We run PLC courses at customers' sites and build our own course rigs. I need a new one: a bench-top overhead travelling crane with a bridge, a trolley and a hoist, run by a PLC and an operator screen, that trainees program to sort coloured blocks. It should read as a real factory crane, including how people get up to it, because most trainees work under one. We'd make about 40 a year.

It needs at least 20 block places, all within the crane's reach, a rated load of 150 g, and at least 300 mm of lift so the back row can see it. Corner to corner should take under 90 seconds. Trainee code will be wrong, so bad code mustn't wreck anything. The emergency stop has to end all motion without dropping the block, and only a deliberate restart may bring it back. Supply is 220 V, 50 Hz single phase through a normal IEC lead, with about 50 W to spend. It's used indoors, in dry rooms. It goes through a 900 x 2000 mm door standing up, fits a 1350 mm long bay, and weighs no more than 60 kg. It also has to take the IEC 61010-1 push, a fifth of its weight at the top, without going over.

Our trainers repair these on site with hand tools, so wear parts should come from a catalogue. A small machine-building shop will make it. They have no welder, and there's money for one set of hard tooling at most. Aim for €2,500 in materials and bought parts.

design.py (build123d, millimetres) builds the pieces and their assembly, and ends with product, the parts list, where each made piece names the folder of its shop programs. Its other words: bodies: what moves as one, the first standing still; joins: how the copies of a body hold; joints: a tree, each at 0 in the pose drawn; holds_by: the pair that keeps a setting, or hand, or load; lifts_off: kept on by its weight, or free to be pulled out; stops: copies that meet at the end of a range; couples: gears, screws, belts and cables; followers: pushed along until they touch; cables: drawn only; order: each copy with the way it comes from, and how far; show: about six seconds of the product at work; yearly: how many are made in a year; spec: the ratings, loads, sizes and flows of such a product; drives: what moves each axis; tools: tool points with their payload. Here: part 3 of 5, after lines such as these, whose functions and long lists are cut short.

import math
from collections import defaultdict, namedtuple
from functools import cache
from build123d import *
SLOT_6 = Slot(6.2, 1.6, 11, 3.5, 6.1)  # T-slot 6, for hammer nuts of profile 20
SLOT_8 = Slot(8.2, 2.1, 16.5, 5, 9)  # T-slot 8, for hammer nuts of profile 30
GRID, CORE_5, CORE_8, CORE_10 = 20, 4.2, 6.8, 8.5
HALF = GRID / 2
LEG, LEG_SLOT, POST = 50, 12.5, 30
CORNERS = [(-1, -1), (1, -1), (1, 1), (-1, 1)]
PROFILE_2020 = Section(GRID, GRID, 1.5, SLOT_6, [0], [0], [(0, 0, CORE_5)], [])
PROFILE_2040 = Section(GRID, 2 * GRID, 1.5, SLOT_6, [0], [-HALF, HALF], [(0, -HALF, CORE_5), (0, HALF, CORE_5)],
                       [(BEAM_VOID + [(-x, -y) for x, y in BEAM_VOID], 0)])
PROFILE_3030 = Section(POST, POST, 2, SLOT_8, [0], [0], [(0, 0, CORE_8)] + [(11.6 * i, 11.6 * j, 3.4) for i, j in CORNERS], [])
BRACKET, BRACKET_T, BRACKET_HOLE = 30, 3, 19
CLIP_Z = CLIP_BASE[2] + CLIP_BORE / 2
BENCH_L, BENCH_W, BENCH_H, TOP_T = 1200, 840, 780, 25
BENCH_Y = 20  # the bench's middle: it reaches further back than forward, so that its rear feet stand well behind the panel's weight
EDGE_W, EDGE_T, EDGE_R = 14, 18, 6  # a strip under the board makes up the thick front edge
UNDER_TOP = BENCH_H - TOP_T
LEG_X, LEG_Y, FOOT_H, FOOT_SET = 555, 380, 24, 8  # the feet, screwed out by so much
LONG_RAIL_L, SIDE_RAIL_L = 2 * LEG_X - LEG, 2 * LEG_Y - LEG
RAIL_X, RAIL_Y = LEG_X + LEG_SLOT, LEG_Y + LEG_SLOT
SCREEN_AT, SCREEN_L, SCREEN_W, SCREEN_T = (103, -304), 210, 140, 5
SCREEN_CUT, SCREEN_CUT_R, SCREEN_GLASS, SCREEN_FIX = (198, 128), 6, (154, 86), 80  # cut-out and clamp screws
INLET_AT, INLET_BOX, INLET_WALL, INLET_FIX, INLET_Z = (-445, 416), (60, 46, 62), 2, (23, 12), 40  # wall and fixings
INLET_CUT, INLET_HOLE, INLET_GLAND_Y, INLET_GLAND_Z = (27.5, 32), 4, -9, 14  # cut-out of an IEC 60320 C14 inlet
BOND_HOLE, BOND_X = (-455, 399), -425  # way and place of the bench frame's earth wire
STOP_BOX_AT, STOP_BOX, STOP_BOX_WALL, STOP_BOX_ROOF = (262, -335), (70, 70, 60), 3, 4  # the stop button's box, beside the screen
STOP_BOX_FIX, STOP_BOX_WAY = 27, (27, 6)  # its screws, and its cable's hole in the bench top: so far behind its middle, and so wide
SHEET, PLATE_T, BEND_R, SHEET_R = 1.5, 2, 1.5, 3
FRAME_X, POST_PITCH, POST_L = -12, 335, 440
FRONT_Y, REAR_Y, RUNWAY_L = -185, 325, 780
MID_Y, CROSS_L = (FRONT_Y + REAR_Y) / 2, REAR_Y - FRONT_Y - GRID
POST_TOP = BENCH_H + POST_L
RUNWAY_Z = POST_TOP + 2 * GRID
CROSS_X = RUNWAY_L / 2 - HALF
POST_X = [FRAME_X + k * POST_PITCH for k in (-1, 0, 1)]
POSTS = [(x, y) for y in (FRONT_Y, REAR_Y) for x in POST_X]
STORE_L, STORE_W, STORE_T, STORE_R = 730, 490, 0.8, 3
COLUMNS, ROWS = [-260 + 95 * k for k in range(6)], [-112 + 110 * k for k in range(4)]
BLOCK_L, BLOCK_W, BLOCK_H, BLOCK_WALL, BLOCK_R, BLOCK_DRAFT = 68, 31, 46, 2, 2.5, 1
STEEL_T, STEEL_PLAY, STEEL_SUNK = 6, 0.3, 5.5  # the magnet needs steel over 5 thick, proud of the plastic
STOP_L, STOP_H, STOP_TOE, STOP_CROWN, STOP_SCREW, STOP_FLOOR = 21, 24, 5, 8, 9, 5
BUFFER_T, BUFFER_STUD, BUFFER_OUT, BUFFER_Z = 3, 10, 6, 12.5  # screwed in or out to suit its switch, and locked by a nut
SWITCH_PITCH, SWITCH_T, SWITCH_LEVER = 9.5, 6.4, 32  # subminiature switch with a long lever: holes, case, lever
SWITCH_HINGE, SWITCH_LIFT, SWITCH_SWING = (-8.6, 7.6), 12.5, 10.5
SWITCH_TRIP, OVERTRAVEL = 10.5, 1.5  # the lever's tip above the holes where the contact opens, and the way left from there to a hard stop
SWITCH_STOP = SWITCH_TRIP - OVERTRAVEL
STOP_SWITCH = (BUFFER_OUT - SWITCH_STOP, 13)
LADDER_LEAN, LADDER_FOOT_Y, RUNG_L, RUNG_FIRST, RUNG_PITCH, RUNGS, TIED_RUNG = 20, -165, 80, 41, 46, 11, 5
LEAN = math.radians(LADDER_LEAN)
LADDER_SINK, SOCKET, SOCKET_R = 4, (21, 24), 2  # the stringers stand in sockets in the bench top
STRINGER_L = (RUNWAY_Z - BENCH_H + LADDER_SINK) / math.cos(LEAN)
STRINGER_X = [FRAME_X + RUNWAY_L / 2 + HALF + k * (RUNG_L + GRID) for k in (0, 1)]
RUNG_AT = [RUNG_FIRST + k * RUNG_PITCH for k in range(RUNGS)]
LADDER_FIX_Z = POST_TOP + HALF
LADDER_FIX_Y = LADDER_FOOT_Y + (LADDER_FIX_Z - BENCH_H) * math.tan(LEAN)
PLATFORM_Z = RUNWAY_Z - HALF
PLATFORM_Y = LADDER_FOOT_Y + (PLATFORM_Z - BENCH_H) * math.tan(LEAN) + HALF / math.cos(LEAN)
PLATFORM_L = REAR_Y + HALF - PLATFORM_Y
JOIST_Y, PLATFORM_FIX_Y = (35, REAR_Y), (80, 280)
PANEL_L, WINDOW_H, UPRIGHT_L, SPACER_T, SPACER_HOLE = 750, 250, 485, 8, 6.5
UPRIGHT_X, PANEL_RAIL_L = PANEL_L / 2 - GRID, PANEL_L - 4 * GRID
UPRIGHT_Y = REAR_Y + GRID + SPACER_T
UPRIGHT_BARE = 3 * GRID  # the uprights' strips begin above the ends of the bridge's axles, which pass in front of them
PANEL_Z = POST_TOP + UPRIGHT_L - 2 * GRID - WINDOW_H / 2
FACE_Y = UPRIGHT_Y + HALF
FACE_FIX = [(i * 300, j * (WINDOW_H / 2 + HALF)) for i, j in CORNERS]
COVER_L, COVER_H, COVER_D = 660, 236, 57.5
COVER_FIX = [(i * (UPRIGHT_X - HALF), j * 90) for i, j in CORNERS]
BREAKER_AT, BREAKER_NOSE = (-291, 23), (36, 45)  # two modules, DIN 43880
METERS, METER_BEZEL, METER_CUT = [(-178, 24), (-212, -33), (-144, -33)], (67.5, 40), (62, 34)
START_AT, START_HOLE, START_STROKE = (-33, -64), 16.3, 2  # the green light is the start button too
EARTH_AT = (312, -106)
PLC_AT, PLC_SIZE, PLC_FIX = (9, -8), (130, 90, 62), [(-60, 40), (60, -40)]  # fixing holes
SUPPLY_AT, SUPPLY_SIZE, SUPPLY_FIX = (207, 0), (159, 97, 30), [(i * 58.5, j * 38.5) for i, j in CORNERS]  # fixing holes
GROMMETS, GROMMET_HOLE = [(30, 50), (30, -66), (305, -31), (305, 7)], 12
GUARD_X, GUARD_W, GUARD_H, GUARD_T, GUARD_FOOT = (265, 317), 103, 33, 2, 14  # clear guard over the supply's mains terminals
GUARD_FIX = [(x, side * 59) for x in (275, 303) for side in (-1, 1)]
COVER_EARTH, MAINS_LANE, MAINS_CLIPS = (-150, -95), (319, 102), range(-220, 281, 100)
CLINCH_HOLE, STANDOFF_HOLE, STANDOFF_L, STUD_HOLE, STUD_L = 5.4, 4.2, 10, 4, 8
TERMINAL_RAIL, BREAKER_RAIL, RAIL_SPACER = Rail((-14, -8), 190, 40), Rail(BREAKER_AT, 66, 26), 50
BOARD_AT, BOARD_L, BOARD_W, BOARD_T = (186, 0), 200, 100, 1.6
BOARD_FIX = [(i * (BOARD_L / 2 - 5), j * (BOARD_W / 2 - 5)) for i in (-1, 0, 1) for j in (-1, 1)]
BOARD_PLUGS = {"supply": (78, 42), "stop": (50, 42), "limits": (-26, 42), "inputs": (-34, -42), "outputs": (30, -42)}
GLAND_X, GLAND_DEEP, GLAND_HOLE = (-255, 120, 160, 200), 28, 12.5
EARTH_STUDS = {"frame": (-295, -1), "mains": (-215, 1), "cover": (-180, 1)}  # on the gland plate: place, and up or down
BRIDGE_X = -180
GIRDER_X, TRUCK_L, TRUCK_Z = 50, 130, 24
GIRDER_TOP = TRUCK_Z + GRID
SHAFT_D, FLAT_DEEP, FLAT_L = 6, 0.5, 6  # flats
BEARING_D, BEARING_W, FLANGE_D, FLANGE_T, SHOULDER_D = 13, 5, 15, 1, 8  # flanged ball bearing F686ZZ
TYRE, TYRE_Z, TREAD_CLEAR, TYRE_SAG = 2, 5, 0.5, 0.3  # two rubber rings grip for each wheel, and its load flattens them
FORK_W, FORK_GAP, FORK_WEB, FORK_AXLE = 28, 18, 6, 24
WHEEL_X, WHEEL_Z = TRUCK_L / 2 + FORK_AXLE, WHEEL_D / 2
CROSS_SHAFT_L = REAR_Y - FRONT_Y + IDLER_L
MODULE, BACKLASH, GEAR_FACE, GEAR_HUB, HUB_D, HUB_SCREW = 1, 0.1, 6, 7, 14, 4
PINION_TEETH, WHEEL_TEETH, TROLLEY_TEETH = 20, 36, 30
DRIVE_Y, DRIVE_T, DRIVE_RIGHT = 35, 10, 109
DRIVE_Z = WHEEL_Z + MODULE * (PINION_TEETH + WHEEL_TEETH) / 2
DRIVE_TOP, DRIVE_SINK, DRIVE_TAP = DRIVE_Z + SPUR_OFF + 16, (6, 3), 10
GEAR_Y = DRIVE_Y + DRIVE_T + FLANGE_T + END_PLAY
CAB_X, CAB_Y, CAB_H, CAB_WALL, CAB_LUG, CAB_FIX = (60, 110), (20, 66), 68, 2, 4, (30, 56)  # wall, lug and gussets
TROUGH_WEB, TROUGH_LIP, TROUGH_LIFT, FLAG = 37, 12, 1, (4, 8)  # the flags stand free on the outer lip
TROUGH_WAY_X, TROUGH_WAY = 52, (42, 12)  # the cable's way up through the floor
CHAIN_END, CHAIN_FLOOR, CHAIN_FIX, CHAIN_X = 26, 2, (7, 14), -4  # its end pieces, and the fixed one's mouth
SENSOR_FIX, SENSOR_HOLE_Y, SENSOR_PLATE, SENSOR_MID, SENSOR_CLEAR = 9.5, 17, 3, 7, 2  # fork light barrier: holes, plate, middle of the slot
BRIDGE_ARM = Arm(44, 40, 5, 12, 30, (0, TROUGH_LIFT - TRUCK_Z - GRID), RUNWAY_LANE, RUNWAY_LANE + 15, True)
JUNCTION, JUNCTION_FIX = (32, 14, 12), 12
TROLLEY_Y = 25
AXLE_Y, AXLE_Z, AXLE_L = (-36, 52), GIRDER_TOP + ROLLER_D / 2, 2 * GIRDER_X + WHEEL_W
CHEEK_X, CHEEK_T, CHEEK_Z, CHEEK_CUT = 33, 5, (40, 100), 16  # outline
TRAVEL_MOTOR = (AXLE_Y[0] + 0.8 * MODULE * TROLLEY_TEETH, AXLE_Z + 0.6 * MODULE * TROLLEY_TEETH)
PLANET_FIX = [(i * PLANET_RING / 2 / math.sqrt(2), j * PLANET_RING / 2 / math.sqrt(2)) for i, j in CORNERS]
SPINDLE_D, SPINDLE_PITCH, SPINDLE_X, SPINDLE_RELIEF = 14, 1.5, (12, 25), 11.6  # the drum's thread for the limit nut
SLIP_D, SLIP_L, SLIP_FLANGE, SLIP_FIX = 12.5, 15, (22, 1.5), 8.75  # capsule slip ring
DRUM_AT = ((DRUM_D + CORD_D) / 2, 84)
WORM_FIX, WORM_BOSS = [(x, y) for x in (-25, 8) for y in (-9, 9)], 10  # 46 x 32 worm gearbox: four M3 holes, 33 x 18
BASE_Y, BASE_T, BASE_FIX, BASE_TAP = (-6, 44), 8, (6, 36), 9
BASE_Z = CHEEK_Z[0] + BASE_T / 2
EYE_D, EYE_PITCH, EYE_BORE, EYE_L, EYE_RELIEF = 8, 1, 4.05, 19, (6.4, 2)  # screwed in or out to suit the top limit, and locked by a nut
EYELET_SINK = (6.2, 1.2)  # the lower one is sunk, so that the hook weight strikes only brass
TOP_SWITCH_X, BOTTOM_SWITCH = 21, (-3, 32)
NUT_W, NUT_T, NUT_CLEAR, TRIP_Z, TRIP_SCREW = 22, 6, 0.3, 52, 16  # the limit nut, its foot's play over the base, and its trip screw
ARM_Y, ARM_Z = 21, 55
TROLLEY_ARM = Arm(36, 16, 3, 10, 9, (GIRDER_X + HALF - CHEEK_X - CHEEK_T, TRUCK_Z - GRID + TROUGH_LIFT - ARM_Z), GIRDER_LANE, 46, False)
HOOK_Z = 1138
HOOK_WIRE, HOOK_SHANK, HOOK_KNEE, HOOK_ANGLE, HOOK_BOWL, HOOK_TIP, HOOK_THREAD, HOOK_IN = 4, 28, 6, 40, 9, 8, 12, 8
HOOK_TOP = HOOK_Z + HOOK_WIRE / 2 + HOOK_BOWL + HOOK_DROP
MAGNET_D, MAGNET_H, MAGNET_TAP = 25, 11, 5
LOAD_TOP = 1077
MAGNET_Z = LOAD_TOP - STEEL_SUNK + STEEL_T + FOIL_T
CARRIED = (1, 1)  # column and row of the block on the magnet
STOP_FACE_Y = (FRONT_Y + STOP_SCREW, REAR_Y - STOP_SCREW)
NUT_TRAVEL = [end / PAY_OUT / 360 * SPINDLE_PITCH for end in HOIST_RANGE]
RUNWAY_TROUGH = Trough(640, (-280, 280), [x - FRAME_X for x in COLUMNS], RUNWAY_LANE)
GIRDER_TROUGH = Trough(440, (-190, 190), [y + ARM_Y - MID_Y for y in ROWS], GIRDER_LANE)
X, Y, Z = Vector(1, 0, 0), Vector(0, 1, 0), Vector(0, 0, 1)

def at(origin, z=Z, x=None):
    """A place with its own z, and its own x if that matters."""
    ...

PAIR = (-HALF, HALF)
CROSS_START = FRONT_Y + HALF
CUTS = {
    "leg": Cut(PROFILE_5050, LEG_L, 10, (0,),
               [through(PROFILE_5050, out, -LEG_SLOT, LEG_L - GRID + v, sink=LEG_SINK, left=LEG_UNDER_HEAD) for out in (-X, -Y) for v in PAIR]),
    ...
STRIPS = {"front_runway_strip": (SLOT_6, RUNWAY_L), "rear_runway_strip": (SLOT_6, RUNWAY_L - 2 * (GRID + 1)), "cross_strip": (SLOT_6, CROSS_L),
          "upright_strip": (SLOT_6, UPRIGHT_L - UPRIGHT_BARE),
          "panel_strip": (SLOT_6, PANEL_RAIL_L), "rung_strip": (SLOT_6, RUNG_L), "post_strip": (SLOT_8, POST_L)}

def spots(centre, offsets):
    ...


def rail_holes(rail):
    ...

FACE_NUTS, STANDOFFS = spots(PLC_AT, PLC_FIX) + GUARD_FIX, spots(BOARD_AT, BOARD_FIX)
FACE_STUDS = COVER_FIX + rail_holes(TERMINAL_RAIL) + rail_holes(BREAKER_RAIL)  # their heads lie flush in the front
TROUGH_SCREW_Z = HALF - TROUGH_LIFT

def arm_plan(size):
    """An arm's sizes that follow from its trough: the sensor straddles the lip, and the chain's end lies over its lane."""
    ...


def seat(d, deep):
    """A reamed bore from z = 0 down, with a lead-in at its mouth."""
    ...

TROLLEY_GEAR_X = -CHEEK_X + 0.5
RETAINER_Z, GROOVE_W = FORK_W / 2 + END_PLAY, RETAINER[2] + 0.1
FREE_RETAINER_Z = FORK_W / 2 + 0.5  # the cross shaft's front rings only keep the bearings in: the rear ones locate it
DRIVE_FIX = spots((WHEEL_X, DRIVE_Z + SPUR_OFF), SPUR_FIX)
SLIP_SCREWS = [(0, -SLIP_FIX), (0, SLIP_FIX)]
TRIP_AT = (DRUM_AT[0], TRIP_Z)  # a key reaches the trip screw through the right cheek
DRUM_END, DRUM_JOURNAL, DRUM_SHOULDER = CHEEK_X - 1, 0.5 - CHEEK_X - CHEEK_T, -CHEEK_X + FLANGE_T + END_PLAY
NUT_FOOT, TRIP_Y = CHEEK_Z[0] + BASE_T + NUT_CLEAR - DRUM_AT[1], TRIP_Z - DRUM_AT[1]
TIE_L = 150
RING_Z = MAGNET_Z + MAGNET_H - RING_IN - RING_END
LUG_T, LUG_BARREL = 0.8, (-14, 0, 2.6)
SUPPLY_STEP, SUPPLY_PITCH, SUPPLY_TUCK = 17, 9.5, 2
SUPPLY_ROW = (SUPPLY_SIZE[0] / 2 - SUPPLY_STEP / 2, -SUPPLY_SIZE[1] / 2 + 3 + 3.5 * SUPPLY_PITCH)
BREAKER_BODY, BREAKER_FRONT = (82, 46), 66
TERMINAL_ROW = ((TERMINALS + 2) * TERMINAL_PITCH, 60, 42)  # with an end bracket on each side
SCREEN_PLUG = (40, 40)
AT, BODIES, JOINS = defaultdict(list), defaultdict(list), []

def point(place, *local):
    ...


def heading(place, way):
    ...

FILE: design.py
class Group:
    """A sub-assembly: each call places copies, and notes the way they go in, in their own axes."""

    def __init__(self, name, body="frame"):
        self.name, self.body, self.steps = name, body, []

    def copy(self, piece, place, body=None):
        AT[piece].append(place)
        name = f"{piece}-{len(AT[piece])}"
        BODIES[body or self.body].append(name)
        return name

    def step(self, names, place, way=Z, travel=60, path=None, **how):
        move = {"path": [heading(place, p) for p in path]} if path else {"from": heading(place, way), "travel": travel}
        self.steps.append({"put": names, **(how if "in_place" in how else move | how)})

    def put(self, piece, place, way=Z, travel=60, body=None, join=None, **how):
        name = self.copy(piece, place, body)
        self.step([name], place, way, travel, **how)
        if join:
            JOINS.append([name, *join])
        return name

    def many(self, piece, places, way=Z, travel=30, body=None):
        """Copies that don't touch each other: one step for each direction."""
        steps, names = {}, [self.copy(piece, place, body) for place in places]
        for name, place in zip(names, places):
            steps.setdefault(tuple(heading(place, way)), ([], place))[0].append(name)
        for together, place in steps.values():
            self.step(together, place, way, travel)
        return names

    def unit(self, parts, place, way=Z, travel=60, **how):
        """A bought unit: each part as its name, or as name, body and place."""
        names = [self.copy(p, place) if isinstance(p, str) else self.copy(p[0], p[2], p[1]) for p in parts]
        self.step(names, place, way, travel, **how)
        return names

    def add(self, group, way=Z, travel=100, path=None, **how):
        self.steps.append({"group": group.name, "steps": group.steps})
        self.step(["@" + group.name], Pos(), way, travel, path, **how)

    def hammer_nuts(self, slot, mouths, piece=None):
        """Each drops into its slot, whose mouth is given with x along the slot, and locks with a quarter turn."""
        for mouth in mouths:
            place = mouth * Pos(0, 0, -slot.lip)
            self.put(piece or f"Hammer nut {slot.mouth:.0f}", place, travel=12,
                     turn={"at": point(place, 0, 0, 0), "axis": heading(place, Z), "angle": 90})

    def ball_nuts(self, slot, mouths, way, travel):
        """For upright and steep slots: each slides in from the profile's end, and stays where it is left."""
        self.many(f"Ball nut {slot.mouth:.0f}", [mouth * Pos(0, 0, -slot.lip) for mouth in mouths], way, travel)

    def strips(self, piece, host, place, section, out, start=0):
        for across in section.along_h if out.X else section.along_w:
            mouth = out * (section.w if out.X else section.h) / 2 + (Y if out.X else X) * across + Z * start
            self.put(piece, place * at(mouth, Z, out.cross(Z)), Y, 10, join=(host, "snap"))

    def bearing(self, host, place, body, **how):
        outer, inner = self.unit(["Bearing outer ring", ("Bearing inner ring", body, place)], place, travel=12, **how)
        JOINS.append([outer, host, "press"])

    def set_screw(self, length, hub, z, body):
        self.put(f"Set screw M3x{length}", hub * at((SHAFT_D / 2 - FLAT_DEEP + length, 0, z), X), travel=18, body=body)

    def wheel(self, piece, hub, way, travel, body):
        """A wheel, and its two tyres, which are stretched on first."""
        group = Group(f"{piece.lower()} {len(AT[piece]) + 1}", body)
        core = group.put(piece, hub)
        rings = [group.put(f"{self.body.capitalize()} tyre", hub * Pos(0, 0, side * TYRE_Z), join=(core, "press"), in_place="opened")
                 for side in (-1, 1)]
        self.add(group, Vector(heading(hub, way)), travel)
        return core, rings

    def washed(self, screw, seats, travel=30):
        """M5 screws, each on a washer."""
        self.many("Washer M5", seats, travel=travel)
        self.many(screw, [seat * Pos(0, 0, WASHER_5[2]) for seat in seats], travel=travel)

    def earth(self, seat, washer="Lock washer", lug="Earth lug"):
        """A lug on a toothed washer, which bites through to the metal."""
        self.put(washer, seat, travel=10)
        self.put(lug, seat * Pos(0, 0, LOCK_WASHER[2]), travel=10)
        return seat * Pos(0, 0, LOCK_WASHER[2] + LUG_T)

    def bond(self, seat, screw):
        """The earth point of an anodised profile, over a nut in its slot."""
        self.put(screw, self.earth(seat, "Contact washer", "Frame lug"), travel=12)

    def earth_stud(self, host, place):
        """A stud through a sheet, with its lug; gives the lug's seat."""
        self.put("Stud", place, -Z, 12, join=(host, "press"))
        seat = place * Pos(0, 0, SHEET)
        self.put("Nut M4", self.earth(seat), travel=10)
        return seat

    def retainers(self, hub, body, z=RETAINER_Z):
        self.many("Retaining ring", [hub * at((0, 0, side * z), Z * side, -X) for side in (-1, 1)], -X, 10, body)

    def clips(self, host, seats):
        for seat in seats:
            self.put("Cable clip", seat, travel=12, join=(host, "glue"))

    def switch(self, place, name, screws_from=1):
        """A lever switch and its two screws."""
        case, lever = self.unit(["Switch case", ("Switch lever", name, place)], place, Z * screws_from, 15)
        self.many("Cap screw M2x10", [place * at((side * SWITCH_PITCH / 2, 0, SWITCH_T * (screws_from > 0)), Z * screws_from) for side in (-1, 1)],
                  travel=14)
        LEVERS[name], SWITCHES[name] = (self.body, lever, place * Pos(*SWITCH_HINGE, SWITCH_T / 2)), place

    def end_stop(self, place, slot, switch=None, side=1):
        """An end stop with its buffer; slot: the way its T-slot runs."""
        self.hammer_nuts(SLOT_6, [place * at((-STOP_SCREW, 0, 0), Z, slot)])
        self.put("End stop", place, travel=30)
        self.put("Cap screw M5x10", place * Pos(-STOP_SCREW, 0, STOP_FLOOR), travel=35)
        if switch:
            self.switch(place * at((STOP_SWITCH[0], HALF if side > 0 else -HALF - SWITCH_T, STOP_SWITCH[1]), Y, Z), switch, side)
        group = Group(f"buffer {len(AT['Buffer']) + 1}", self.body)
        buffer, stud = group.unit(["Buffer", "Buffer stud"], place * at((BUFFER_OUT - BUFFER_T, 0, BUFFER_Z), -X))
        group.put("Lock nut M4", place * at((0, 0, BUFFER_Z), X, Y), -Z, 12)
        self.add(group, Vector(heading(place, X)), 12)
        return buffer

    def gland(self, place, wall):
        self.put("Cable gland", place, travel=15)
        self.put("Gland nut", place * at((0, 0, -wall), -Z, Y), travel=10)

    def trough(self, piece, size, place):
        self.hammer_nuts(SLOT_6, [place * at((x, 0, TROUGH_SCREW_Z), Y, X) for x in size.screws])
        group = Group(piece.lower(), self.body)
        part = group.put(piece, place)
        group.put("Oval grommet", place * Pos(TROUGH_WAY_X, size.lane), travel=10)
        group.clips(part, [place * at((x, size.lane, 0), -Z, X) for x in TROUGH_CLIPS])
        mouth = group.chain_end(place * Pos(CHAIN_X, size.lane, SHEET))
        self.add(group, Vector(heading(place, Y)), 40)
        self.many("Button screw M5x6", [place * at((x, SHEET, TROUGH_SCREW_Z), Y) for x in size.screws], travel=10)
        return mouth

    def chain_end(self, place):
        end = self.put("Chain end", place, travel=15)
        self.many("Button screw M3x8", [place * Pos(x, 0, CHAIN_FLOOR) for x in CHAIN_FIX], travel=18)
        self.many("Nut M3", [place * at((x, 0, -SHEET), -Z, Y) for x in CHAIN_FIX], travel=8)
        self.put("Cable tie", place, join=(end, "tie"), in_place="tied")
        return place

    def cable_arm(self, piece, size, place):
        """An arm with the chain's moving end, its junction block and its sensor; gives the places of the three."""
        plan, group = arm_plan(size), Group(piece.lower(), self.body)
        group.put(piece, place)
        mouth = group.chain_end(place * at((-size.wide / 2, plan.chain_y, SHEET * size.chain_up), Z if size.chain_up else -Z, X))
        self.add(group, Vector(heading(place, Y)))
        self.many(f"Button screw M{size.screw}x6", [place * at((side * size.screw_x, SHEET, size.screw_z), Y) for side in (-1, 1)])
        block = place * Pos(0, size.junction_y, SHEET)
        self.put("Junction block", block, travel=15)
        self.many("Button screw M3x6", [block * at((side * JUNCTION_FIX, 0, -SHEET), -Z) for side in (-1, 1)], travel=8)
        sensor = place * at((0, plan.reach - SHEET, plan.sensor_z), -Y, X)
        self.put("Position sensor", sensor, X, 40)
        self.many("Button screw M3x8", [sensor * at((side * SENSOR_FIX, SENSOR_HOLE_Y, -SHEET), -Z) for side in (-1, 1)], travel=10)
        self.many("Nut M3", [sensor * Pos(side * SENSOR_FIX, SENSOR_HOLE_Y, SENSOR_PLATE) for side in (-1, 1)], travel=5)
        return mouth, block, sensor


LEVERS, SWITCHES = {}, {}
WASHER_5, WASHER_8, LOCK_WASHER = (5.3, 10, 1), (8.4, 24, 2), (4.3, 8, 0.5)  # ISO 7089, ISO 7093, DIN 6798
THIN_NUT = {4: (7, 2), 8: (13, 4), 10: (16, 5), 12: (18, 6)}  # ISO 4035: across flats, and height
CONTACT_WASHER = (5.3, 14, LOCK_WASHER[2])
TROUGH_CLIPS = (92, 170)


def along(start, way):
    """The place of a profile that lies level, on edge."""
    return at(start, way, Z.cross(way))


def seats(name, place):
    """Where the screws bear in a profile's counterbores."""
    return [place * at(b.at - b.out * b.sink_deep, b.out) for b in CUTS[name].bores if b.sink]


# ---------------------------------------------------------------- bench
works = Group("trainer")
LEGS = [Pos(i * LEG_X, BENCH_Y + j * LEG_Y, FOOT_H + FOOT_SET) * Rot(0, 0, 90 * k) for k, (i, j) in enumerate(CORNERS)]
LONG_RAILS = [along((-LONG_RAIL_L / 2, BENCH_Y + side * RAIL_Y, UNDER_TOP - GRID), X) for side in (-1, 1)]
SIDE_RAILS = [along((side * RAIL_X, BENCH_Y - SIDE_RAIL_L / 2, UNDER_TOP - GRID), Y) for side in (-1, 1)]
works.many("Leg", LEGS)
works.many("Long rail", LONG_RAILS, Y, 60)
works.many("Side rail", SIDE_RAILS, Y, 60)
works.washed("Cap screw M5x25", [seat for leg in LEGS for seat in seats("leg", leg)], 70)
for k, leg in enumerate(LEGS, 1):
    foot = Group(f"foot {k}")
    foot.unit(["Foot stud", "Foot base"], leg * Pos(0, 0, -FOOT_SET))
    foot.put("Lock nut M10", leg * Pos(0, 0, -THIN_NUT[10][1]))
    works.add(foot, -Z, 50)
top = works.put("Bench top", Pos(0, 0, UNDER_TOP))
works.many("Tapping screw 4.8x50", [seat for name, rails in (("long_rail", LONG_RAILS), ("side_rail", SIDE_RAILS)) for rail in rails
                                    for seat in seats(name, rail)], travel=65)
works.put("Edge strip", Pos(0, BENCH_Y + (EDGE_W - BENCH_W) / 2, UNDER_TOP), -Y, 40, join=(top, "glue"))

BOND = at((BOND_X, BENCH_Y + RAIL_Y - HALF, UNDER_TOP - HALF), -Y, X)
works.hammer_nuts(SLOT_6, [BOND], "Earth hammer nut")
works.put("Button screw M4x6", works.earth(BOND), travel=10)

SCREEN = Pos(*SCREEN_AT, BENCH_H)
works.unit(["Touch screen", "Screen glass"], SCREEN)
works.clips(top, [at((SCREEN_AT[0] + SCREEN_PLUG[0], y, UNDER_TOP), -Z, Y) for y in (-120, 50, 220)]
            + [at((STOP_BOX_AT[0], -211, UNDER_TOP), -Z, Y)])
works.put("Screen clamp", SCREEN * at((0, 0, -TOP_T), -Z, X))
works.many("Button screw M4x8", [SCREEN * at((side * SCREEN_FIX, 0, -TOP_T - PLATE_T), -Z) for side in (-1, 1)])

INLET = Pos(*INLET_AT, BENCH_H)
INLET_GLAND = INLET * at((INLET_BOX[0] / 2, INLET_GLAND_Y, INLET_GLAND_Z), X, Y)
INLET_FACE = INLET * at((0, INLET_BOX[1] / 2, INLET_Z), Y, -X)
inlet = Group("mains inlet")
box = inlet.put("Inlet box", INLET)
inlet.gland(INLET_GLAND, INLET_WALL)
inlet.put("Mains inlet", INLET_FACE, travel=40, join=(box, "snap"))
works.add(inlet)
works.many("Tapping screw 3.5x35", [INLET * at((side * INLET_FIX[0], INLET_FIX[1], -TOP_T), -Z) for side in (-1, 1)], travel=45)

# ---------------------------------------------------------------- frame and ladder
POST_PLACES = [Pos(x, y, BENCH_H) for x, y in POSTS]
posts = works.many("Post", POST_PLACES)
works.many("Post washer", [post * at((0, 0, -TOP_T), -Z) for post in POST_PLACES])
works.many("Cap screw M8x45", [post * at((0, 0, -TOP_T - WASHER_8[2]), -Z) for post in POST_PLACES], travel=55)
for name, place in zip(posts, POST_PLACES):
    works.strips("Post strip", name, place, PROFILE_3030, -Y)
for k in (3, 5):
    works.clips(posts[k], [POST_PLACES[k] * at((0, POST / 2, z), Y, Z) for z in (100, 320)])
plate = works.put("Store plate", Pos(FRAME_X, FRONT_Y, BENCH_H), join=(top, "glue"), travel=POST_L + 10)

BRACKETS = [at((x + side * POST / 2, y, POST_TOP), -Z, X * side) for x, y in POSTS for side in (-1, 1)]
POST_BOND = at((POST_X[0] - POST / 2, REAR_Y, POST_TOP - 55), -X, Z)
works.ball_nuts(SLOT_8, [POST_BOND], X, 70)
works.ball_nuts(SLOT_8, [b * at((0, 0, BRACKET_HOLE), X, Z) for b in BRACKETS], -X, 35)

BEAM_Z = POST_TOP + GRID
RUNWAYS = [along((FRAME_X - side * RUNWAY_L / 2, y, BEAM_Z), X * side) for side, y in ((-1, FRONT_Y), (1, REAR_Y))]
CROSS_BEAMS = [along((FRAME_X + side * CROSS_X, CROSS_START, BEAM_Z), Y) for side in (-1, 1)]
runways = works.many("Runway", RUNWAYS, Y)
cross_beams = [works.put(piece, place, Y) for piece, place in zip(("Left cross beam", "Right cross beam"), CROSS_BEAMS)]
works.many("Cap screw M5x25", [seat for runway in RUNWAYS for seat in seats("runway", runway)], travel=40)
works.hammer_nuts(SLOT_6, [b * Pos(BRACKET_HOLE, 0, 0) for b in BRACKETS])
works.many("Corner bracket", BRACKETS, Z, 40)
works.many("Cap screw M5x8", [b * Pos(BRACKET_HOLE, 0, BRACKET_T) for b in BRACKETS])
works.many("Cap screw M5x10", [b * at((BRACKET_T, 0, BRACKET_HOLE), X) for b in BRACKETS])
works.bond(POST_BOND, "Button screw M5x8")

ladder = Group("ladder")
UP_LADDER = Vector(0, math.sin(LEAN), math.cos(LEAN))
STRINGERS = [at((x, LADDER_FOOT_Y - LADDER_SINK * math.tan(LEAN), BENCH_H - LADDER_SINK), UP_LADDER, X) for x in STRINGER_X]
PLATFORM_RAILS = [at((x, PLATFORM_Y, PLATFORM_Z), Y, X) for x in STRINGER_X]
RUNG_PLACES = [STRINGERS[0] * at((HALF, 0, s), X, Y) for s in RUNG_AT]
JOISTS = [along((STRINGER_X[0] + HALF, y, PLATFORM_Z), X) for y in JOIST_Y]
LADDER_SIDE = STRINGER_X[0] - HALF
left_stringer = ladder.put("Left stringer", STRINGERS[0])
ladder.ball_nuts(SLOT_6, [at((LADDER_SIDE, LADDER_FIX_Y, LADDER_FIX_Z), -X, UP_LADDER)], X, 45)
left_rail = ladder.put("Left platform rail", PLATFORM_RAILS[0])
rungs = ladder.many("Rung", RUNG_PLACES[:TIED_RUNG] + RUNG_PLACES[TIED_RUNG + 1:] + JOISTS)
rungs.insert(TIED_RUNG, ladder.put("Tied rung", RUNG_PLACES[TIED_RUNG]))
ladder.many("Cap screw M5x25", seats("left_stringer", STRINGERS[0]) + seats("left_platform_rail", PLATFORM_RAILS[0]), travel=40)
right_stringer = ladder.put("Right stringer", STRINGERS[1], X)
right_rail = ladder.put("Right platform rail", PLATFORM_RAILS[1], X)
ladder.many("Cap screw M5x25", seats("right_stringer", STRINGERS[1]) + seats("right_platform_rail", PLATFORM_RAILS[1]), travel=40)
TIE = RUNG_PLACES[TIED_RUNG] * Pos(0, 0, RUNG_L / 2)
TIE_ENDS = [TIE * at((0, 0, side * (RUNG_L / 2 + GRID)), Z * side) for side in (-1, 1)]
ladder.put("Tie rod", TIE * Pos(0, 0, TIE_L / 2), travel=TIE_L)
ladder.many("Flange nut", TIE_ENDS)
DECK_FIX = [Pos(sum(STRINGER_X) / 2, y, RUNWAY_Z) for y in JOIST_Y]
ladder.hammer_nuts(SLOT_6, DECK_FIX)
ladder.put("Deck", Pos(sum(STRINGER_X) / 2, sum(JOIST_Y) / 2, RUNWAY_Z))
ladder.washed("Button screw M5x8", [fix * Pos(0, 0, PLATE_T) for fix in DECK_FIX])
for name, place in zip((left_stringer, right_stringer), STRINGERS):
    ladder.strips("Cross strip", name, place, PROFILE_2020, -Y, (STRINGER_L - CROSS_L) / 2)
for name, place in zip((left_rail, right_rail), PLATFORM_RAILS):
    ladder.put("Small end cap", place * Pos(0, 0, PLATFORM_L), travel=10, join=(name, "press"))
ladder.hammer_nuts(SLOT_6, [at((LADDER_SIDE, y, PLATFORM_Z), -X, Y) for y in PLATFORM_FIX_Y])
works.add(ladder, path=[Z * 2 * LADDER_SINK, X * 250])
works.many("Cap screw M5x16", seats("right_cross_beam", CROSS_BEAMS[1]))
for name, place in zip(rungs, RUNG_PLACES):
    works.strips("Rung strip", name, place, PROFILE_2020, -X)

works.put("End cap", RUNWAYS[0] * Pos(0, 0, RUNWAY_L), travel=10, join=(runways[0], "press"))
for name, place in zip(runways, RUNWAYS):
    works.put("End cap", place * Rot(0, 180, 0), travel=10, join=(name, "press"))
works.put("Small end cap", RUNWAYS[1] * Pos(0, -HALF, RUNWAY_L), travel=10, join=(runways[1], "press"))
works.strips("Front runway strip", runways[0], RUNWAYS[0], PROFILE_2040, X)
for name, place, inward in zip(cross_beams, CROSS_BEAMS, (-X, X)):
    works.strips("Cross strip", name, place, PROFILE_2040, inward)
works.strips("Rear runway strip", runways[1], RUNWAYS[1], PROFILE_2040, -X, (RUNWAY_L - STRIPS["rear_runway_strip"][1]) / 2)
RUNWAY_STOP = lambda side, y: at((FRAME_X + side * (RUNWAY_L / 2 - STOP_L), y, RUNWAY_Z), Z, X * -side)
runway_buffers = [works.end_stop(RUNWAY_STOP(side, FRONT_Y), X) for side in (-1, 1)]
for side, name in ((-1, "left limit"), (1, "right limit")):
    works.end_stop(RUNWAY_STOP(side, REAR_Y), X, name, side)
RUNWAY_TROUGH_AT = Pos(FRAME_X, REAR_Y + HALF, POST_TOP + TROUGH_LIFT)
RUNWAY_MOUTH = works.trough("Runway trough", RUNWAY_TROUGH, RUNWAY_TROUGH_AT)
RUNWAY_BOND = at((FRAME_X - (RUNWAY_TROUGH.length + PANEL_RAIL_L) / 4, REAR_Y + HALF, RUNWAY_Z - HALF), Y, Z)
works.hammer_nuts(SLOT_6, [RUNWAY_BOND * Rot(0, 0, 90)])
works.bond(RUNWAY_BOND, "Button screw M5x6")

# ---------------------------------------------------------------- bridge
BRIDGE = Pos(BRIDGE_X, 0, RUNWAY_Z)
bridge = Group("bridge", "bridge")
GIRDERS = [BRIDGE * along((side * GIRDER_X, CROSS_START, TRUCK_Z), Y) for side in (-1, 1)]
TRUCKS = [BRIDGE * along((-side * TRUCK_L / 2, y, TRUCK_Z), X * side) for side, y in ((-1, FRONT_Y), (1, REAR_Y))]
right_girder = bridge.put("Right girder", GIRDERS[1])

drive = Group("bridge drive", "bridge")
DRIVE = BRIDGE * at((0, DRIVE_Y + DRIVE_T, 0), -Y, X)
MOTOR_X = BRIDGE * at((WHEEL_X, DRIVE_Y, DRIVE_Z), Y, X)
ROTOR_X = MOTOR_X * Rot(0, 0, -180 / PINION_TEETH)
PINION = ROTOR_X * Pos(0, 0, GEAR_Y - DRIVE_Y)
drive_plate = drive.put("Drive plate", DRIVE)
drive.bearing(drive_plate, DRIVE * at((WHEEL_X, WHEEL_Z, 0), -Z), "cross shaft")
bridge_motor = drive.unit(["Bridge motor", ("Bridge motor shaft", "bridge rotor", ROTOR_X)], MOTOR_X, -Z, 30)
drive.many("Cap screw M3x10", [DRIVE * at((x, y, DRIVE_SINK[1]), -Z) for x, y in DRIVE_FIX])
pinion = drive.put("Bridge pinion", PINION, travel=20, body="bridge rotor")
drive.set_screw(4, PINION, HUB_SCREW, "bridge rotor")
bridge.add(drive, X)
bridge.many("Cap screw M5x20", seats("right_girder", GIRDERS[1]))
left_girder = bridge.put("Left girder", GIRDERS[0], Y)
bridge.many("End truck", TRUCKS, X)
bridge.many("Cap screw M5x25", [seat for truck in TRUCKS for seat in seats("end_truck", truck)], travel=40)

WHEELS, forks, wheels, tyres = {}, {}, {}, {}
for side, y, body in ((-1, FRONT_Y, "front idler"), (-1, REAR_Y, "rear idler"), (1, FRONT_Y, "cross shaft"), (1, REAR_Y, "cross shaft")):
    fork_at = BRIDGE * at((side * TRUCK_L / 2, y, TRUCK_Z), Z, X * side)
    hub = WHEELS[side, y] = fork_at * at((FORK_AXLE, 0, WHEEL_Z - TRUCK_Z), Y, X)
    fitted = Group(f"wheel fork {len(forks) + 1}", "bridge")
    fork = forks[side, y] = fitted.put("Wheel fork", fork_at)
    for face in (-1, 1):
        fitted.bearing(fork, hub * at((0, 0, face * (FORK_W / 2 - FLANGE_T)), Z * face, X), body)
    bridge.add(fitted, X * side, 60)
    bridge.many("Sunk screw M5x16", [fork_at * at((FORK_WEB, 0, z), X) for z in PAIR])
    wheels[side, y], tyres[side, y] = bridge.wheel("Front wheel" if y == FRONT_Y else "Rear wheel", hub, X, 45, body)
    if side < 0:
        bridge.put("Idler axle", hub, travel=35, body=body)
        bridge.retainers(hub, body)
        bridge.set_screw(8, hub, 0, body)
GEAR = BRIDGE * at((WHEEL_X, GEAR_Y, WHEEL_Z), Y, X)
bridge_gear = bridge.put("Bridge gear", GEAR, body="cross shaft", path=[Z * 20, X * 50])
bridge.put("Cross shaft", BRIDGE * at((WHEEL_X, MID_Y, WHEEL_Z), Y, X), -Z, CROSS_SHAFT_L + 10, "cross shaft")
bridge.retainers(WHEELS[1, REAR_Y], "cross shaft")
bridge.retainers(WHEELS[1, FRONT_Y], "cross shaft", FREE_RETAINER_Z)
bridge.set_screw(4, GEAR, HUB_SCREW, "cross shaft")
for y in (FRONT_Y, REAR_Y):
    bridge.set_screw(8, WHEELS[1, y], 0, "cross shaft")

UNDER_GIRDER = BRIDGE * Pos(0, 0, TRUCK_Z - GRID)
CAB_SEATS = [UNDER_GIRDER * at((GIRDER_X, y, 0), -Z, Y) for y in CAB_FIX]
bridge.hammer_nuts(SLOT_6, CAB_SEATS)
bridge.put("Cab", UNDER_GIRDER, -Z)
bridge.washed("Cap screw M5x10", [seat * Pos(0, 0, CAB_LUG) for seat in CAB_SEATS], 80)
bridge.clips(right_girder, [BRIDGE * at((GIRDER_X - HALF, y, TRUCK_Z), -X, Y) for y in (-130, -15, 120, 260)])

GIRDER_TROUGH_AT = UNDER_GIRDER * at((-GIRDER_X - HALF, MID_Y, TROUGH_LIFT), Z, Y)
GIRDER_MOUTH = bridge.trough("Girder trough", GIRDER_TROUGH, GIRDER_TROUGH_AT)
GIRDER_STOP = lambda side, end: BRIDGE * at((side * GIRDER_X, STOP_FACE_Y[end], GIRDER_TOP), Z, -Y if end else Y)
girder_buffers = [bridge.end_stop(GIRDER_STOP(-1, end), Y) for end in (0, 1)]
for end, name in enumerate(("front limit", "rear limit")):
    bridge.end_stop(GIRDER_STOP(1, end), Y, name, -1 if end else 1)
BRIDGE_ARM_AT = UNDER_GIRDER * Pos(0, REAR_Y + HALF, 0)
bridge.hammer_nuts(SLOT_6, [BRIDGE_ARM_AT * at((side * BRIDGE_ARM.screw_x, 0, BRIDGE_ARM.screw_z), Y, X) for side in (-1, 1)])
BRIDGE_MOUTH, BRIDGE_JUNCTION, COLUMN_SENSOR = bridge.cable_arm("Bridge arm", BRIDGE_ARM, BRIDGE_ARM_AT)
works.add(bridge, Z, 120)

# ---------------------------------------------------------------- trolley
TROLLEY = Pos(BRIDGE_X, TROLLEY_Y, RUNWAY_Z)
trolley = Group("trolley", "trolley")
across = lambda x, y, z, way=X, clock=Y: TROLLEY * at((x, y, z), way, clock)
CHEEK_OUT = CHEEK_X + CHEEK_T
base = trolley.put("Trolley base", TROLLEY * Pos(0, 0, BASE_Z))
EYE = TROLLEY * Pos(0, 0, BASE_Z - SWITCH_STOP)
guide = Group("guide eye", "trolley")
eye = guide.put("Guide eye", EYE)
for end in (EYE * at((0, 0, EYELET_SINK[1]), -Z), EYE * Pos(0, 0, EYE_L)):
    guide.put("Cord eyelet", end, travel=10, join=(eye, "glue"))
trolley.add(guide, -Z, 25)
trolley.put("Eye nut", TROLLEY * Pos(0, 0, BASE_Z + BASE_T / 2), travel=12)
trolley.switch(across(TOP_SWITCH_X, BASE_Y[0], BASE_Z, -Y, -X), "top limit")
trolley.switch(across(*BOTTOM_SWITCH, BASE_Z + BASE_T / 2, Z, -Y), "bottom limit")

MOTOR_Z, DRUM = across(CHEEK_OUT, *DRUM_AT, -X, -Y), across(0, *DRUM_AT, X, Z)
LIMIT_NUT = across(SPINDLE_X[0] + NUT_TRAVEL[1], *DRUM_AT)
spindle = Group("drum and limit nut", "limit nut")
drum = spindle.put("Drum", DRUM, body="drum")
limit_nut = spindle.put("Limit nut", LIMIT_NUT, travel=20)
trip_screw = spindle.put(f"Set screw M3x{TRIP_SCREW}", across(BOTTOM_SWITCH[0] + SWITCH_TRIP + NUT_TRAVEL[1] + TRIP_SCREW, *TRIP_AT), travel=20)
spindle.put("Nut M3", LIMIT_NUT * Pos(0, TRIP_Y, NUT_T), travel=10)
winch = Group("winch", "trolley")
right_cheek = winch.put("Right cheek", across(CHEEK_X, 0, 0))
hoist_motor = winch.unit(["Hoist gearbox", "Hoist motor", ("Hoist motor shaft", "drum", across(CHEEK_OUT, *DRUM_AT, -X, Z)), "Hoist motor tags"],
                         MOTOR_Z, -Z, 30)
winch.many("Button screw M3x8", [MOTOR_Z * Pos(x, y, CHEEK_T) for x, y in WORM_FIX])
winch.add(spindle, -X, 30)
winch.set_screw(4, DRUM, DRUM_END - HUB_SCREW, "drum")
winch.put("Hoist cord", DRUM, body="drum", join=(drum, "linked"), in_place="wound")
trolley.add(winch, X, 80)
trolley.many("Sunk screw M3x12", [across(CHEEK_OUT, y, BASE_Z) for y in BASE_FIX])

side_plate = Group("trolley drive", "trolley")
MESH = math.degrees(math.atan2(TRAVEL_MOTOR[1] - AXLE_Z, TRAVEL_MOTOR[0] - AXLE_Y[0]))
TOOTH = 360 / TROLLEY_TEETH
MOTOR_Y = across(-CHEEK_OUT, *TRAVEL_MOTOR)
ROTOR_Y = MOTOR_Y * Rot(0, 0, MESH + 4.5 * TOOTH)
MOTOR_GEAR = ROTOR_Y * Pos(0, 0, TROLLEY_GEAR_X + CHEEK_OUT)
left_cheek = side_plate.put("Left cheek", across(-CHEEK_X, 0, 0))
trolley_motor = side_plate.unit(["Trolley gearbox", "Trolley motor", ("Trolley motor shaft", "trolley rotor", ROTOR_Y)], MOTOR_Y, -Z, 30)
side_plate.many("Button screw M3x8", [MOTOR_Y * Pos(x, y, CHEEK_T) for x, y in PLANET_FIX])
motor_gear = side_plate.put("Trolley gear", MOTOR_GEAR, travel=20, body="trolley rotor")
side_plate.set_screw(4, MOTOR_GEAR, HUB_SCREW, "trolley rotor")
side_plate.bearing(left_cheek, across(-CHEEK_X, *DRUM_AT), "drum")
trolley.add(side_plate, -X)
trolley.many("Sunk screw M3x12", [across(-CHEEK_OUT, y, BASE_Z, -X) for y in BASE_FIX])
SLIP_RING = across(-CHEEK_OUT, *DRUM_AT, -X)
rotor = trolley.unit(["Slip ring", ("Slip ring rotor", "drum", SLIP_RING)], SLIP_RING, travel=15)[1]
JOINS.append([rotor, drum, "glue"])
trolley.many("Cap screw M2x6", [SLIP_RING * Pos(x, y, SLIP_FLANGE[1]) for x, y in SLIP_SCREWS], travel=25)

AXLES = {"drive axle": across(0, AXLE_Y[0], AXLE_Z) * Rot(0, 0, MESH + 12 * TOOTH), "idle axle": across(0, AXLE_Y[1], AXLE_Z)}
AXLE_GEAR = AXLES["drive axle"] * Pos(0, 0, TROLLEY_GEAR_X)
axle_gear = trolley.put("Trolley gear", AXLE_GEAR, body="drive axle", path=[Z * 20, X * 50])
rollers = {}
for body, axle in AXLES.items():
    for side, host in ((-1, left_cheek), (1, right_cheek)):
        trolley.bearing(host, axle * at((0, 0, side * CHEEK_OUT), Z * side), body)
    trolley.put("Trolley axle", axle, travel=AXLE_L, body=body)
    for side in (-1, 1):
        hub = axle * at((0, 0, side * GIRDER_X), Z * -side, X)
        rollers[body, side], tyres[body, side] = trolley.wheel("Trolley wheel", hub, -Z, 25, body)
        trolley.set_screw(8, hub, 0, body)
trolley.set_screw(4, AXLE_GEAR, HUB_SCREW, "drive axle")
TROLLEY_ARM_AT = across(-CHEEK_OUT, ARM_Y, ARM_Z, Z, Y)
TROLLEY_MOUTH, TROLLEY_JUNCTION, ROW_SENSOR = trolley.cable_arm("Trolley arm", TROLLEY_ARM, TROLLEY_ARM_AT)
works.add(trolley)

# ---------------------------------------------------------------- control panel
FACE = at((FRAME_X, FACE_Y, PANEL_Z), -Y, X)
COVER = FACE * Pos(0, 0, -PLATE_T - COVER_D)
behind = lambda x, y, deep=PLATE_T: FACE * at((x, y, -deep), -Z, X)
LEGEND_T, STOP_NUT, START_NUT = 0.5, (22, 29, 6, 12), (16, 20, 4, 8)
face = Group("panel face")
sheet = face.put("Panel face", FACE)
for x, y in FACE_NUTS:
    face.put("Clinch nut", behind(x, y), travel=10, join=(sheet, "press"))
for piece, centres in (("Stud", FACE_STUDS), ("Standoff", STANDOFFS)):
    for x, y in centres:
        face.put(piece, behind(x, y, 0), -Z, 12, join=(sheet, "press"))
for x, y in GROMMETS:
    face.put("Grommet", FACE * Pos(x, y), travel=10, join=(sheet, "press"))
face.unit(["PLC", "PLC window"], FACE * Pos(*PLC_AT))
face.many("Button screw M4x10", [FACE * Pos(x, y, 6) for x, y in spots(PLC_AT, PLC_FIX)], travel=70)
face.unit(["Power supply", "Supply terminals"], FACE * Pos(*SUPPLY_AT))
face.many("Button screw M3x4", [behind(x, y) for x, y in spots(SUPPLY_AT, SUPPLY_FIX)])  # the supply's maker allows them 2 mm in its base
face.put("Mains guard", FACE)
face.many("Button screw M4x8", [FACE * Pos(x, y, GUARD_T) for x, y in GUARD_FIX], travel=40)
for x, y in METERS:
    case, dial = face.unit(["Meter case", "Meter dial"], FACE * Pos(x, y))
    JOINS.append([case, sheet, "snap"])
START_BUTTON = FACE * Pos(*START_AT)
start_body, start_lens = face.unit(["Start body", ("Start lens", "start lens", START_BUTTON)], START_BUTTON)
face.put("Start nut", START_BUTTON, -Z)
face.put("Earth post", FACE * Pos(*EARTH_AT))
face.put("Nut M4", face.earth(behind(*EARTH_AT)))
STOP_STAND = Pos(*STOP_BOX_AT, BENCH_H)
STOP_SEAT = STOP_STAND * Pos(0, 0, STOP_BOX[2])
STOP_BUTTON = STOP_SEAT * Pos(0, 0, LEGEND_T)
stop = Group("stop box")
stop.put("Stop box", STOP_STAND)
stop.put("Stop legend", STOP_SEAT)
stop_body, stop_head = stop.unit(["Stop body", ("Stop head", "stop head", STOP_BUTTON)], STOP_BUTTON)
stop.put("Stop nut", STOP_SEAT * Pos(0, 0, PLATE_T - STOP_BOX_ROOF), -Z)
stop.put("Stop contacts", STOP_BUTTON, -Z)
works.add(stop)
works.many("Tapping screw 3.5x35", [STOP_STAND * at((side * STOP_BOX_FIX, 0, -TOP_T), -Z) for side in (-1, 1)], travel=45)

terminal_rail = face.put("DIN rail", behind(*TERMINAL_RAIL.at))
face.many("Nut M4", [behind(x, y, PLATE_T + 1) for x, y in rail_holes(TERMINAL_RAIL)])
face.put("Terminal row", behind(*TERMINAL_RAIL.at), join=(terminal_rail, "snap"))
face.many("Rail spacer", [behind(x, y) * Rot(0, 0, 90) for x, y in rail_holes(BREAKER_RAIL)], travel=15)
BREAKER_SEAT = FACE * Pos(*BREAKER_AT, -PLATE_T - RAIL_SPACER - 1)
mains_switch = Group("breaker")
breaker_rail = mains_switch.put("Breaker rail", BREAKER_SEAT)
breaker, handle = mains_switch.unit(["Breaker", "Breaker handle"], BREAKER_SEAT)
JOINS.append([breaker, breaker_rail, "snap"])
face.add(mains_switch, Y)
face.many("Button screw M4x6", [behind(x, y, PLATE_T + RAIL_SPACER + 1) for x, y in rail_holes(BREAKER_RAIL)])
face.clips(sheet, [behind(x, MAINS_LANE[1]) for x in MAINS_CLIPS] + [behind(MAINS_LANE[0], 45) * Rot(0, 0, 90)])
BOARD = behind(*BOARD_AT, STANDOFF_L) * Rot(0, 0, 180)
face.put("Relay board", BOARD)
face.many("Button screw M3x6", [BOARD * Pos(x, y, BOARD_T) for x, y in BOARD_FIX], travel=60)

GLANDS = Pos(FRAME_X, FACE_Y + PLATE_T, PANEL_Z - COVER_H / 2)
floor = Group("gland plate")
gland_plate = floor.put("Gland plate", GLANDS)
EARTHS = {name: floor.earth_stud(gland_plate, GLANDS * at((x, GLAND_DEEP, SHEET * (side < 0)), Z * side, X)) for name, (x, side) in EARTH_STUDS.items()}
for x in GLAND_X:
    floor.gland(GLANDS * at((x, GLAND_DEEP, 0), -Z, X), SHEET)

cover = Group("rear cover")
COVER_BOND = cover.earth_stud(cover.put("Rear cover", COVER), COVER * Pos(*COVER_EARTH))

panel = Group("panel")
UPRIGHTS = [at((FRAME_X + side * UPRIGHT_X, UPRIGHT_Y, POST_TOP), Z, Y * -side) for side in (-1, 1)]
PANEL_RAILS = [along((FRAME_X - PANEL_RAIL_L / 2, UPRIGHT_Y, PANEL_Z + side * (WINDOW_H / 2 + GRID)), X) for side in (-1, 1)]
panel_rails = panel.many("Panel rail", PANEL_RAILS)
uprights = [panel.put(piece, place, Y) for piece, place in zip(("Left upright", "Right upright"), UPRIGHTS)]
UPRIGHT_SEATS = [seats(name, place) for name, place in zip(("left_upright", "right_upright"), UPRIGHTS)]  # four to the runway, then four to the rails
panel.many("Cap screw M5x25", [seat for places in UPRIGHT_SEATS for seat in places[4:]], travel=60)
UPRIGHT_BOND = at((FRAME_X - PANEL_L / 2, UPRIGHT_Y, POST_TOP + 130), -X, Z)
panel.ball_nuts(SLOT_6, [UPRIGHT_BOND], -X, 145)
panel.bond(UPRIGHT_BOND, "Button screw M5x6")
for name, place, front in zip(uprights, UPRIGHTS, (-X, X)):
    panel.strips("Upright strip", name, place, PROFILE_2040, front, UPRIGHT_BARE)
    for end in (Pos(0, 0, UPRIGHT_L), Rot(0, 180, 0)):
        panel.put("End cap", place * end, travel=10, join=(name, "press"))
for name, place in zip(panel_rails, PANEL_RAILS):
    panel.strips("Panel strip", name, place, PROFILE_2040, -X)
panel.hammer_nuts(SLOT_6, [behind(x, y, 0) for x, y in FACE_FIX])
panel.add(face, Y)
panel.washed("Button screw M5x8", [behind(x, y) for x, y in FACE_FIX if y > 0])
panel.add(floor, Y)
panel.many("Button screw M5x8", [behind(x, y, PLATE_T + SHEET) for x, y in FACE_FIX if y < 0], travel=60)
panel.add(cover, Y)
panel.many("Flange nut", [behind(x, y, PLATE_T + SHEET) for x, y in COVER_FIX], travel=60)
LANES = {"mains": 12 - UPRIGHT_X, "left limit": -12 - UPRIGHT_X, "bridge": UPRIGHT_X - 12.5, "screen": UPRIGHT_X, "right limit": UPRIGHT_X + 12.5}
BEHIND_RAIL = PANEL_Z - WINDOW_H / 2 - 3 * HALF
for x in LANES.values():
    panel.clips(uprights[x > 0], [at((FRAME_X + x, FACE_Y, POST_TOP + 110), Y, Z)])
panel.clips(panel_rails[0], [at((FRAME_X + x, FACE_Y, BEHIND_RAIL), Y, X) for x in (-200, 40)])

SPACERS = [at((FRAME_X + side * UPRIGHT_X, REAR_Y + HALF, BEAM_Z), Y, X) for side in (-1, 1)]
UPRIGHT_FIX = [spacer * Pos(i * HALF, j * HALF) for spacer in SPACERS for i, j in CORNERS]
works.hammer_nuts(SLOT_6, UPRIGHT_FIX)
works.many("Upright spacer", SPACERS)
works.add(panel, Y, 150)
works.many("Cap screw M5x25", [seat for places in UPRIGHT_SEATS for seat in places[:4]], travel=40)

# ---------------------------------------------------------------- hook and blocks
PLUMB = Pos(BRIDGE_X, TROLLEY_Y)
hook = Group("hook", "hook")
bowl = hook.put("Hook", PLUMB * Pos(0, 0, HOOK_TOP))
hook.put("Lock nut M4", PLUMB * Pos(0, 0, HOOK_TOP - HOOK_IN - THIN_NUT[4][1]), travel=15)
weight = hook.put("Hook weight", PLUMB * Pos(0, 0, HOOK_TOP - HOOK_IN), travel=15)
ring = hook.put("Magnet eye", PLUMB * Pos(0, 0, RING_Z), -Z, 20)
sling = hook.put("Magnet sling", PLUMB * Pos(0, 0, HOOK_Z + HOOK_WIRE / 2), join=(bowl, "tie"), in_place="tied")
JOINS.append([sling, ring, "tie"])
hook.put("Lock nut M4", PLUMB * Pos(0, 0, MAGNET_Z + MAGNET_H), -Z, 15)
magnet = hook.put("Magnet", PLUMB * Pos(0, 0, MAGNET_Z), -Z, 20)
works.add(hook, -Y, 300)

COLOURS = [["Green"] * 4, ["Red"] * 4, ["Blue"] * 4, ["Yellow"] * 4, ["Orange"] * 4, ["Blue", "Orange", "Red", "Green"]]
PLATES = {"Green": "Green plate", "Red": "Red plate", "Yellow": "Yellow plate", "Blue": "Bright plate", "Orange": "Bright plate"}
for column, x in enumerate(COLUMNS):
    for row, y in enumerate(ROWS):
        colour, carried = COLOURS[column][row], (column, row) == CARRIED
        place = PLUMB * Pos(0, 0, LOAD_TOP - BLOCK_H) * Rot(0, 0, 90) if carried else Pos(x, y, BENCH_H + STORE_T)
        load = Group(f"block {column + 1}.{row + 1}", "hook" if carried else "frame")
        block = load.put(f"{colour} block", place)
        steel = load.put(PLATES[colour], place * Pos(0, 0, BLOCK_H - STEEL_SUNK), travel=10, join=(block, "glue"))
        works.add(load, -Z if carried else Z, 60)
        JOINS.append([steel, magnet, "magnet"] if carried else [block, plate, "rests"])

# ================================================================ wiring
CABLES, CABLE_BEND = [], 3.3  # bend radius, in diameters


def run(body, place, *points):
    return [(body, Vector(point(place, *p))) for p in points]


def cable(d, colour, route, rolls=False):
    """A cable along straight runs, its corners rounded. One that rolls turns back in a free loop between its two bodies."""
    (bodies, pts), through = zip(*route), []
    legs = [b - a for a, b in zip(pts, pts[1:])]
    mark = lambda k, p, leg: through.append([bodies[k], [round(v, 2) for v in p], [round(v, 4) for v in leg.normalized()]])
    mark(0, pts[0], legs[0])
    for k, (before, after) in enumerate(zip(legs, legs[1:]), 1):
        room = min(before.length * (0.9 if k == 1 else 0.49), after.length * (0.9 if k == len(legs) - 1 else 0.49))
        back = min(room, max(1, CABLE_BEND * d * math.tan(math.radians(before.get_angle(after)) / 2)))
        for side, leg in ((-1, before), (1, after)):
            if not rolls or bodies[k + side] == bodies[k]:
                mark(k, pts[k] + leg.normalized() * side * back, leg)
    mark(-1, pts[-1], legs[-1])
    CABLES.append({"d": d, "finish": f"{colour} rubber", "through": through})


def pair(d, colours, route, apart, split=None):
    """Two leads side by side, which part for the two terminals at the route's end."""
    for side, colour in zip((-1, 1), colours):
        cable(d, colour, [(body, p + (split if split and k >= len(route) - 2 else apart) * side) for k, (body, p) in enumerate(route)])


def to_switch(name, body, route):
    """Two leads, to a limit switch's common and normally closed terminals."""
    place = SWITCHES[name]
    pair(1.2, ("grey", "white"), route + run(body, place, (0, -20, SWITCH_T / 2), (0, -9.3, SWITCH_T / 2)), Vector(0.4, 0.4, 0.4),
         Vector(heading(place, X)) * 8)


DC, AC, EARTH = ("red", "black"), ("brown", "blue"), "yellow-green"
in_panel = lambda *points: run("frame", FACE, *points)
on_frame = lambda *points: run("frame", Pos(FRAME_X, 0, 0), *points)
on_bridge = lambda *points: run("bridge", BRIDGE, *points)
on_trolley = lambda *points: run("trolley", TROLLEY, *points)
WIRE_Z, GLAND_IN, GLAND_Y = -PLATE_T - GLAND_DEEP, 8 - COVER_H / 2, FACE_Y + PLATE_T + GLAND_DEEP
PLUGS = {name: point(FACE.inverse() * BOARD, x, y, BOARD_T + 5) for name, (x, y) in BOARD_PLUGS.items()}
down_to = lambda name, x=0, z=-44: [(PLUGS[name][0] + x, PLUGS[name][1], z), (PLUGS[name][0] + x, *PLUGS[name][1:])]
ROW_LOW, ROW_HIGH = (TERMINAL_RAIL.at[1] + side * TERMINAL_ROW[1] / 2 for side in (-1, 1))
BREAKER_LOW, BREAKER_HIGH = (BREAKER_AT[1] + side * BREAKER_BODY[0] / 2 for side in (-1, 1))
SUPPLY_EDGE = SUPPLY_AT[0] + SUPPLY_SIZE[0] / 2 - 2
to_supply = lambda k, z=12: [(SUPPLY_EDGE + 7, SUPPLY_ROW[1] + (k - 3) * SUPPLY_PITCH, z), (SUPPLY_EDGE, SUPPLY_ROW[1] + (k - 3) * SUPPLY_PITCH, z)]
into_lug = lambda seat, lead=14: run("frame", seat * Pos(0, 0, LOCK_WASHER[2]) * Pos(LUG_BARREL), (-lead, 0, 0), (0, 0, 0))
MAINS_GLAND, BRIDGE_GLAND, LIMITS_GLAND, SCREEN_GLAND = GLAND_X
ON_BACK, ON_POST = FACE_Y + CLIP_Z, REAR_Y + POST / 2 + CLIP_Z

# mains: inlet and its fuse, breaker, supply. Live and neutral stay in a sheath up to their terminals, and are clipped along the top of the face,
# clear of the board and of all 24 V wires.
for colour, x, y, shift in (("brown", -7, 3, -2), ("blue", 7, 3, 2), (EARTH, 0, 7, 0)):
    cable(2.2, colour, run("frame", INLET_FACE, (x, y, -32), (x, y, -38 + shift / 2), (x, -12, -38 + shift / 2))
          + run("frame", INLET_GLAND, (shift, 2 - abs(shift), -20), (shift, 2 - abs(shift), -8)))
SHEATH_IN, SHEATH_OUT, SHEATH_END = (BREAKER_AT[0], BREAKER_LOW - 18, WIRE_Z), (BREAKER_AT[0], BREAKER_HIGH + 16, WIRE_Z), (*GROMMETS[2], 6)
cable(6.5, "black", run("frame", INLET_GLAND, (0, 0, -8), (0, 0, 30))
      + on_frame((-POST_PITCH, 362, BENCH_H + INLET_GLAND_Z), (-POST_PITCH, ON_POST, 850), (-POST_PITCH, ON_POST, 1140),
                 (LANES["mains"], ON_BACK, 1200), (LANES["mains"], ON_BACK, BEHIND_RAIL - 6), (MAINS_GLAND, GLAND_Y, BEHIND_RAIL - 6))
      + in_panel((MAINS_GLAND, GLAND_IN + 12, WIRE_Z)))
cable(5.4, "black", in_panel((MAINS_GLAND, GLAND_IN + 12, WIRE_Z), (MAINS_GLAND, -66, WIRE_Z), (BREAKER_AT[0], -52, WIRE_Z), SHEATH_IN))
MAINS_Z = -PLATE_T - CLIP_Z
cable(5.4, "black", in_panel(SHEATH_OUT, (BREAKER_AT[0], MAINS_LANE[1], WIRE_Z), (-245, MAINS_LANE[1], MAINS_Z), (*MAINS_LANE, MAINS_Z),
                             (MAINS_LANE[0], 20, MAINS_Z), (*GROMMETS[2], -36), SHEATH_END))
for k, (colour, x) in enumerate(zip(AC, (-9, 9))):
    for end, edge, way in ((SHEATH_IN, BREAKER_LOW, -1), (SHEATH_OUT, BREAKER_HIGH, 1)):
        cable(2.2, colour, in_panel((end[0] + x / 8, *end[1:]), (end[0] + x, edge + 8 * way, WIRE_Z), (end[0] + x, edge, WIRE_Z)))
    y = GROMMETS[2][1] + x / 8
    cable(2.2, colour, in_panel((GROMMETS[2][0], y, SHEATH_END[2]), (GROMMETS[2][0], y, 12), *to_supply(k)))

# earth: from the inlet to the bench frame, and to the gland plate; from there to the face's post and the supply, whose 0 V is earthed,
# to the cover, and to the upright, runway and post along which the mains cable runs. Screws in bare threads and seats bond the beams to these.
cable(2.2, EARTH, run("frame", INLET_FACE, (0, 7, -32), (0, 7, -40)) + run("frame", Pos(*BOND_HOLE), (0, 0, BENCH_H + 22), (0, 0, UNDER_TOP - HALF))
      + into_lug(BOND)[1:])
cable(2.2, EARTH, in_panel((MAINS_GLAND + 2, GLAND_IN + 12, WIRE_Z), (MAINS_GLAND + 6, GLAND_IN + 22, WIRE_Z), (MAINS_GLAND + 13, GLAND_IN + 14, WIRE_Z))
      + into_lug(EARTHS["mains"]))
POST_LUG = behind(*EARTH_AT)
cable(2.2, EARTH, into_lug(EARTHS["mains"])[::-1] + in_panel((-241, -104, -10), (260, -104, -10)) + into_lug(POST_LUG))
cable(2.2, EARTH, into_lug(POST_LUG)[::-1] + in_panel((284, -76, -20), (GROMMETS[2][0] - 2.8, GROMMETS[2][1], -20),
                                                      (GROMMETS[2][0] - 2.8, GROMMETS[2][1], 8), *to_supply(2)))
cable(2.2, EARTH, in_panel(*to_supply(2, 14.5)[::-1], *to_supply(3, 14.5)))
cable(2.2, EARTH, into_lug(EARTHS["cover"])[::-1] + in_panel((-206, -80, -38), (-190, -80, -52)) + into_lug(COVER_BOND))
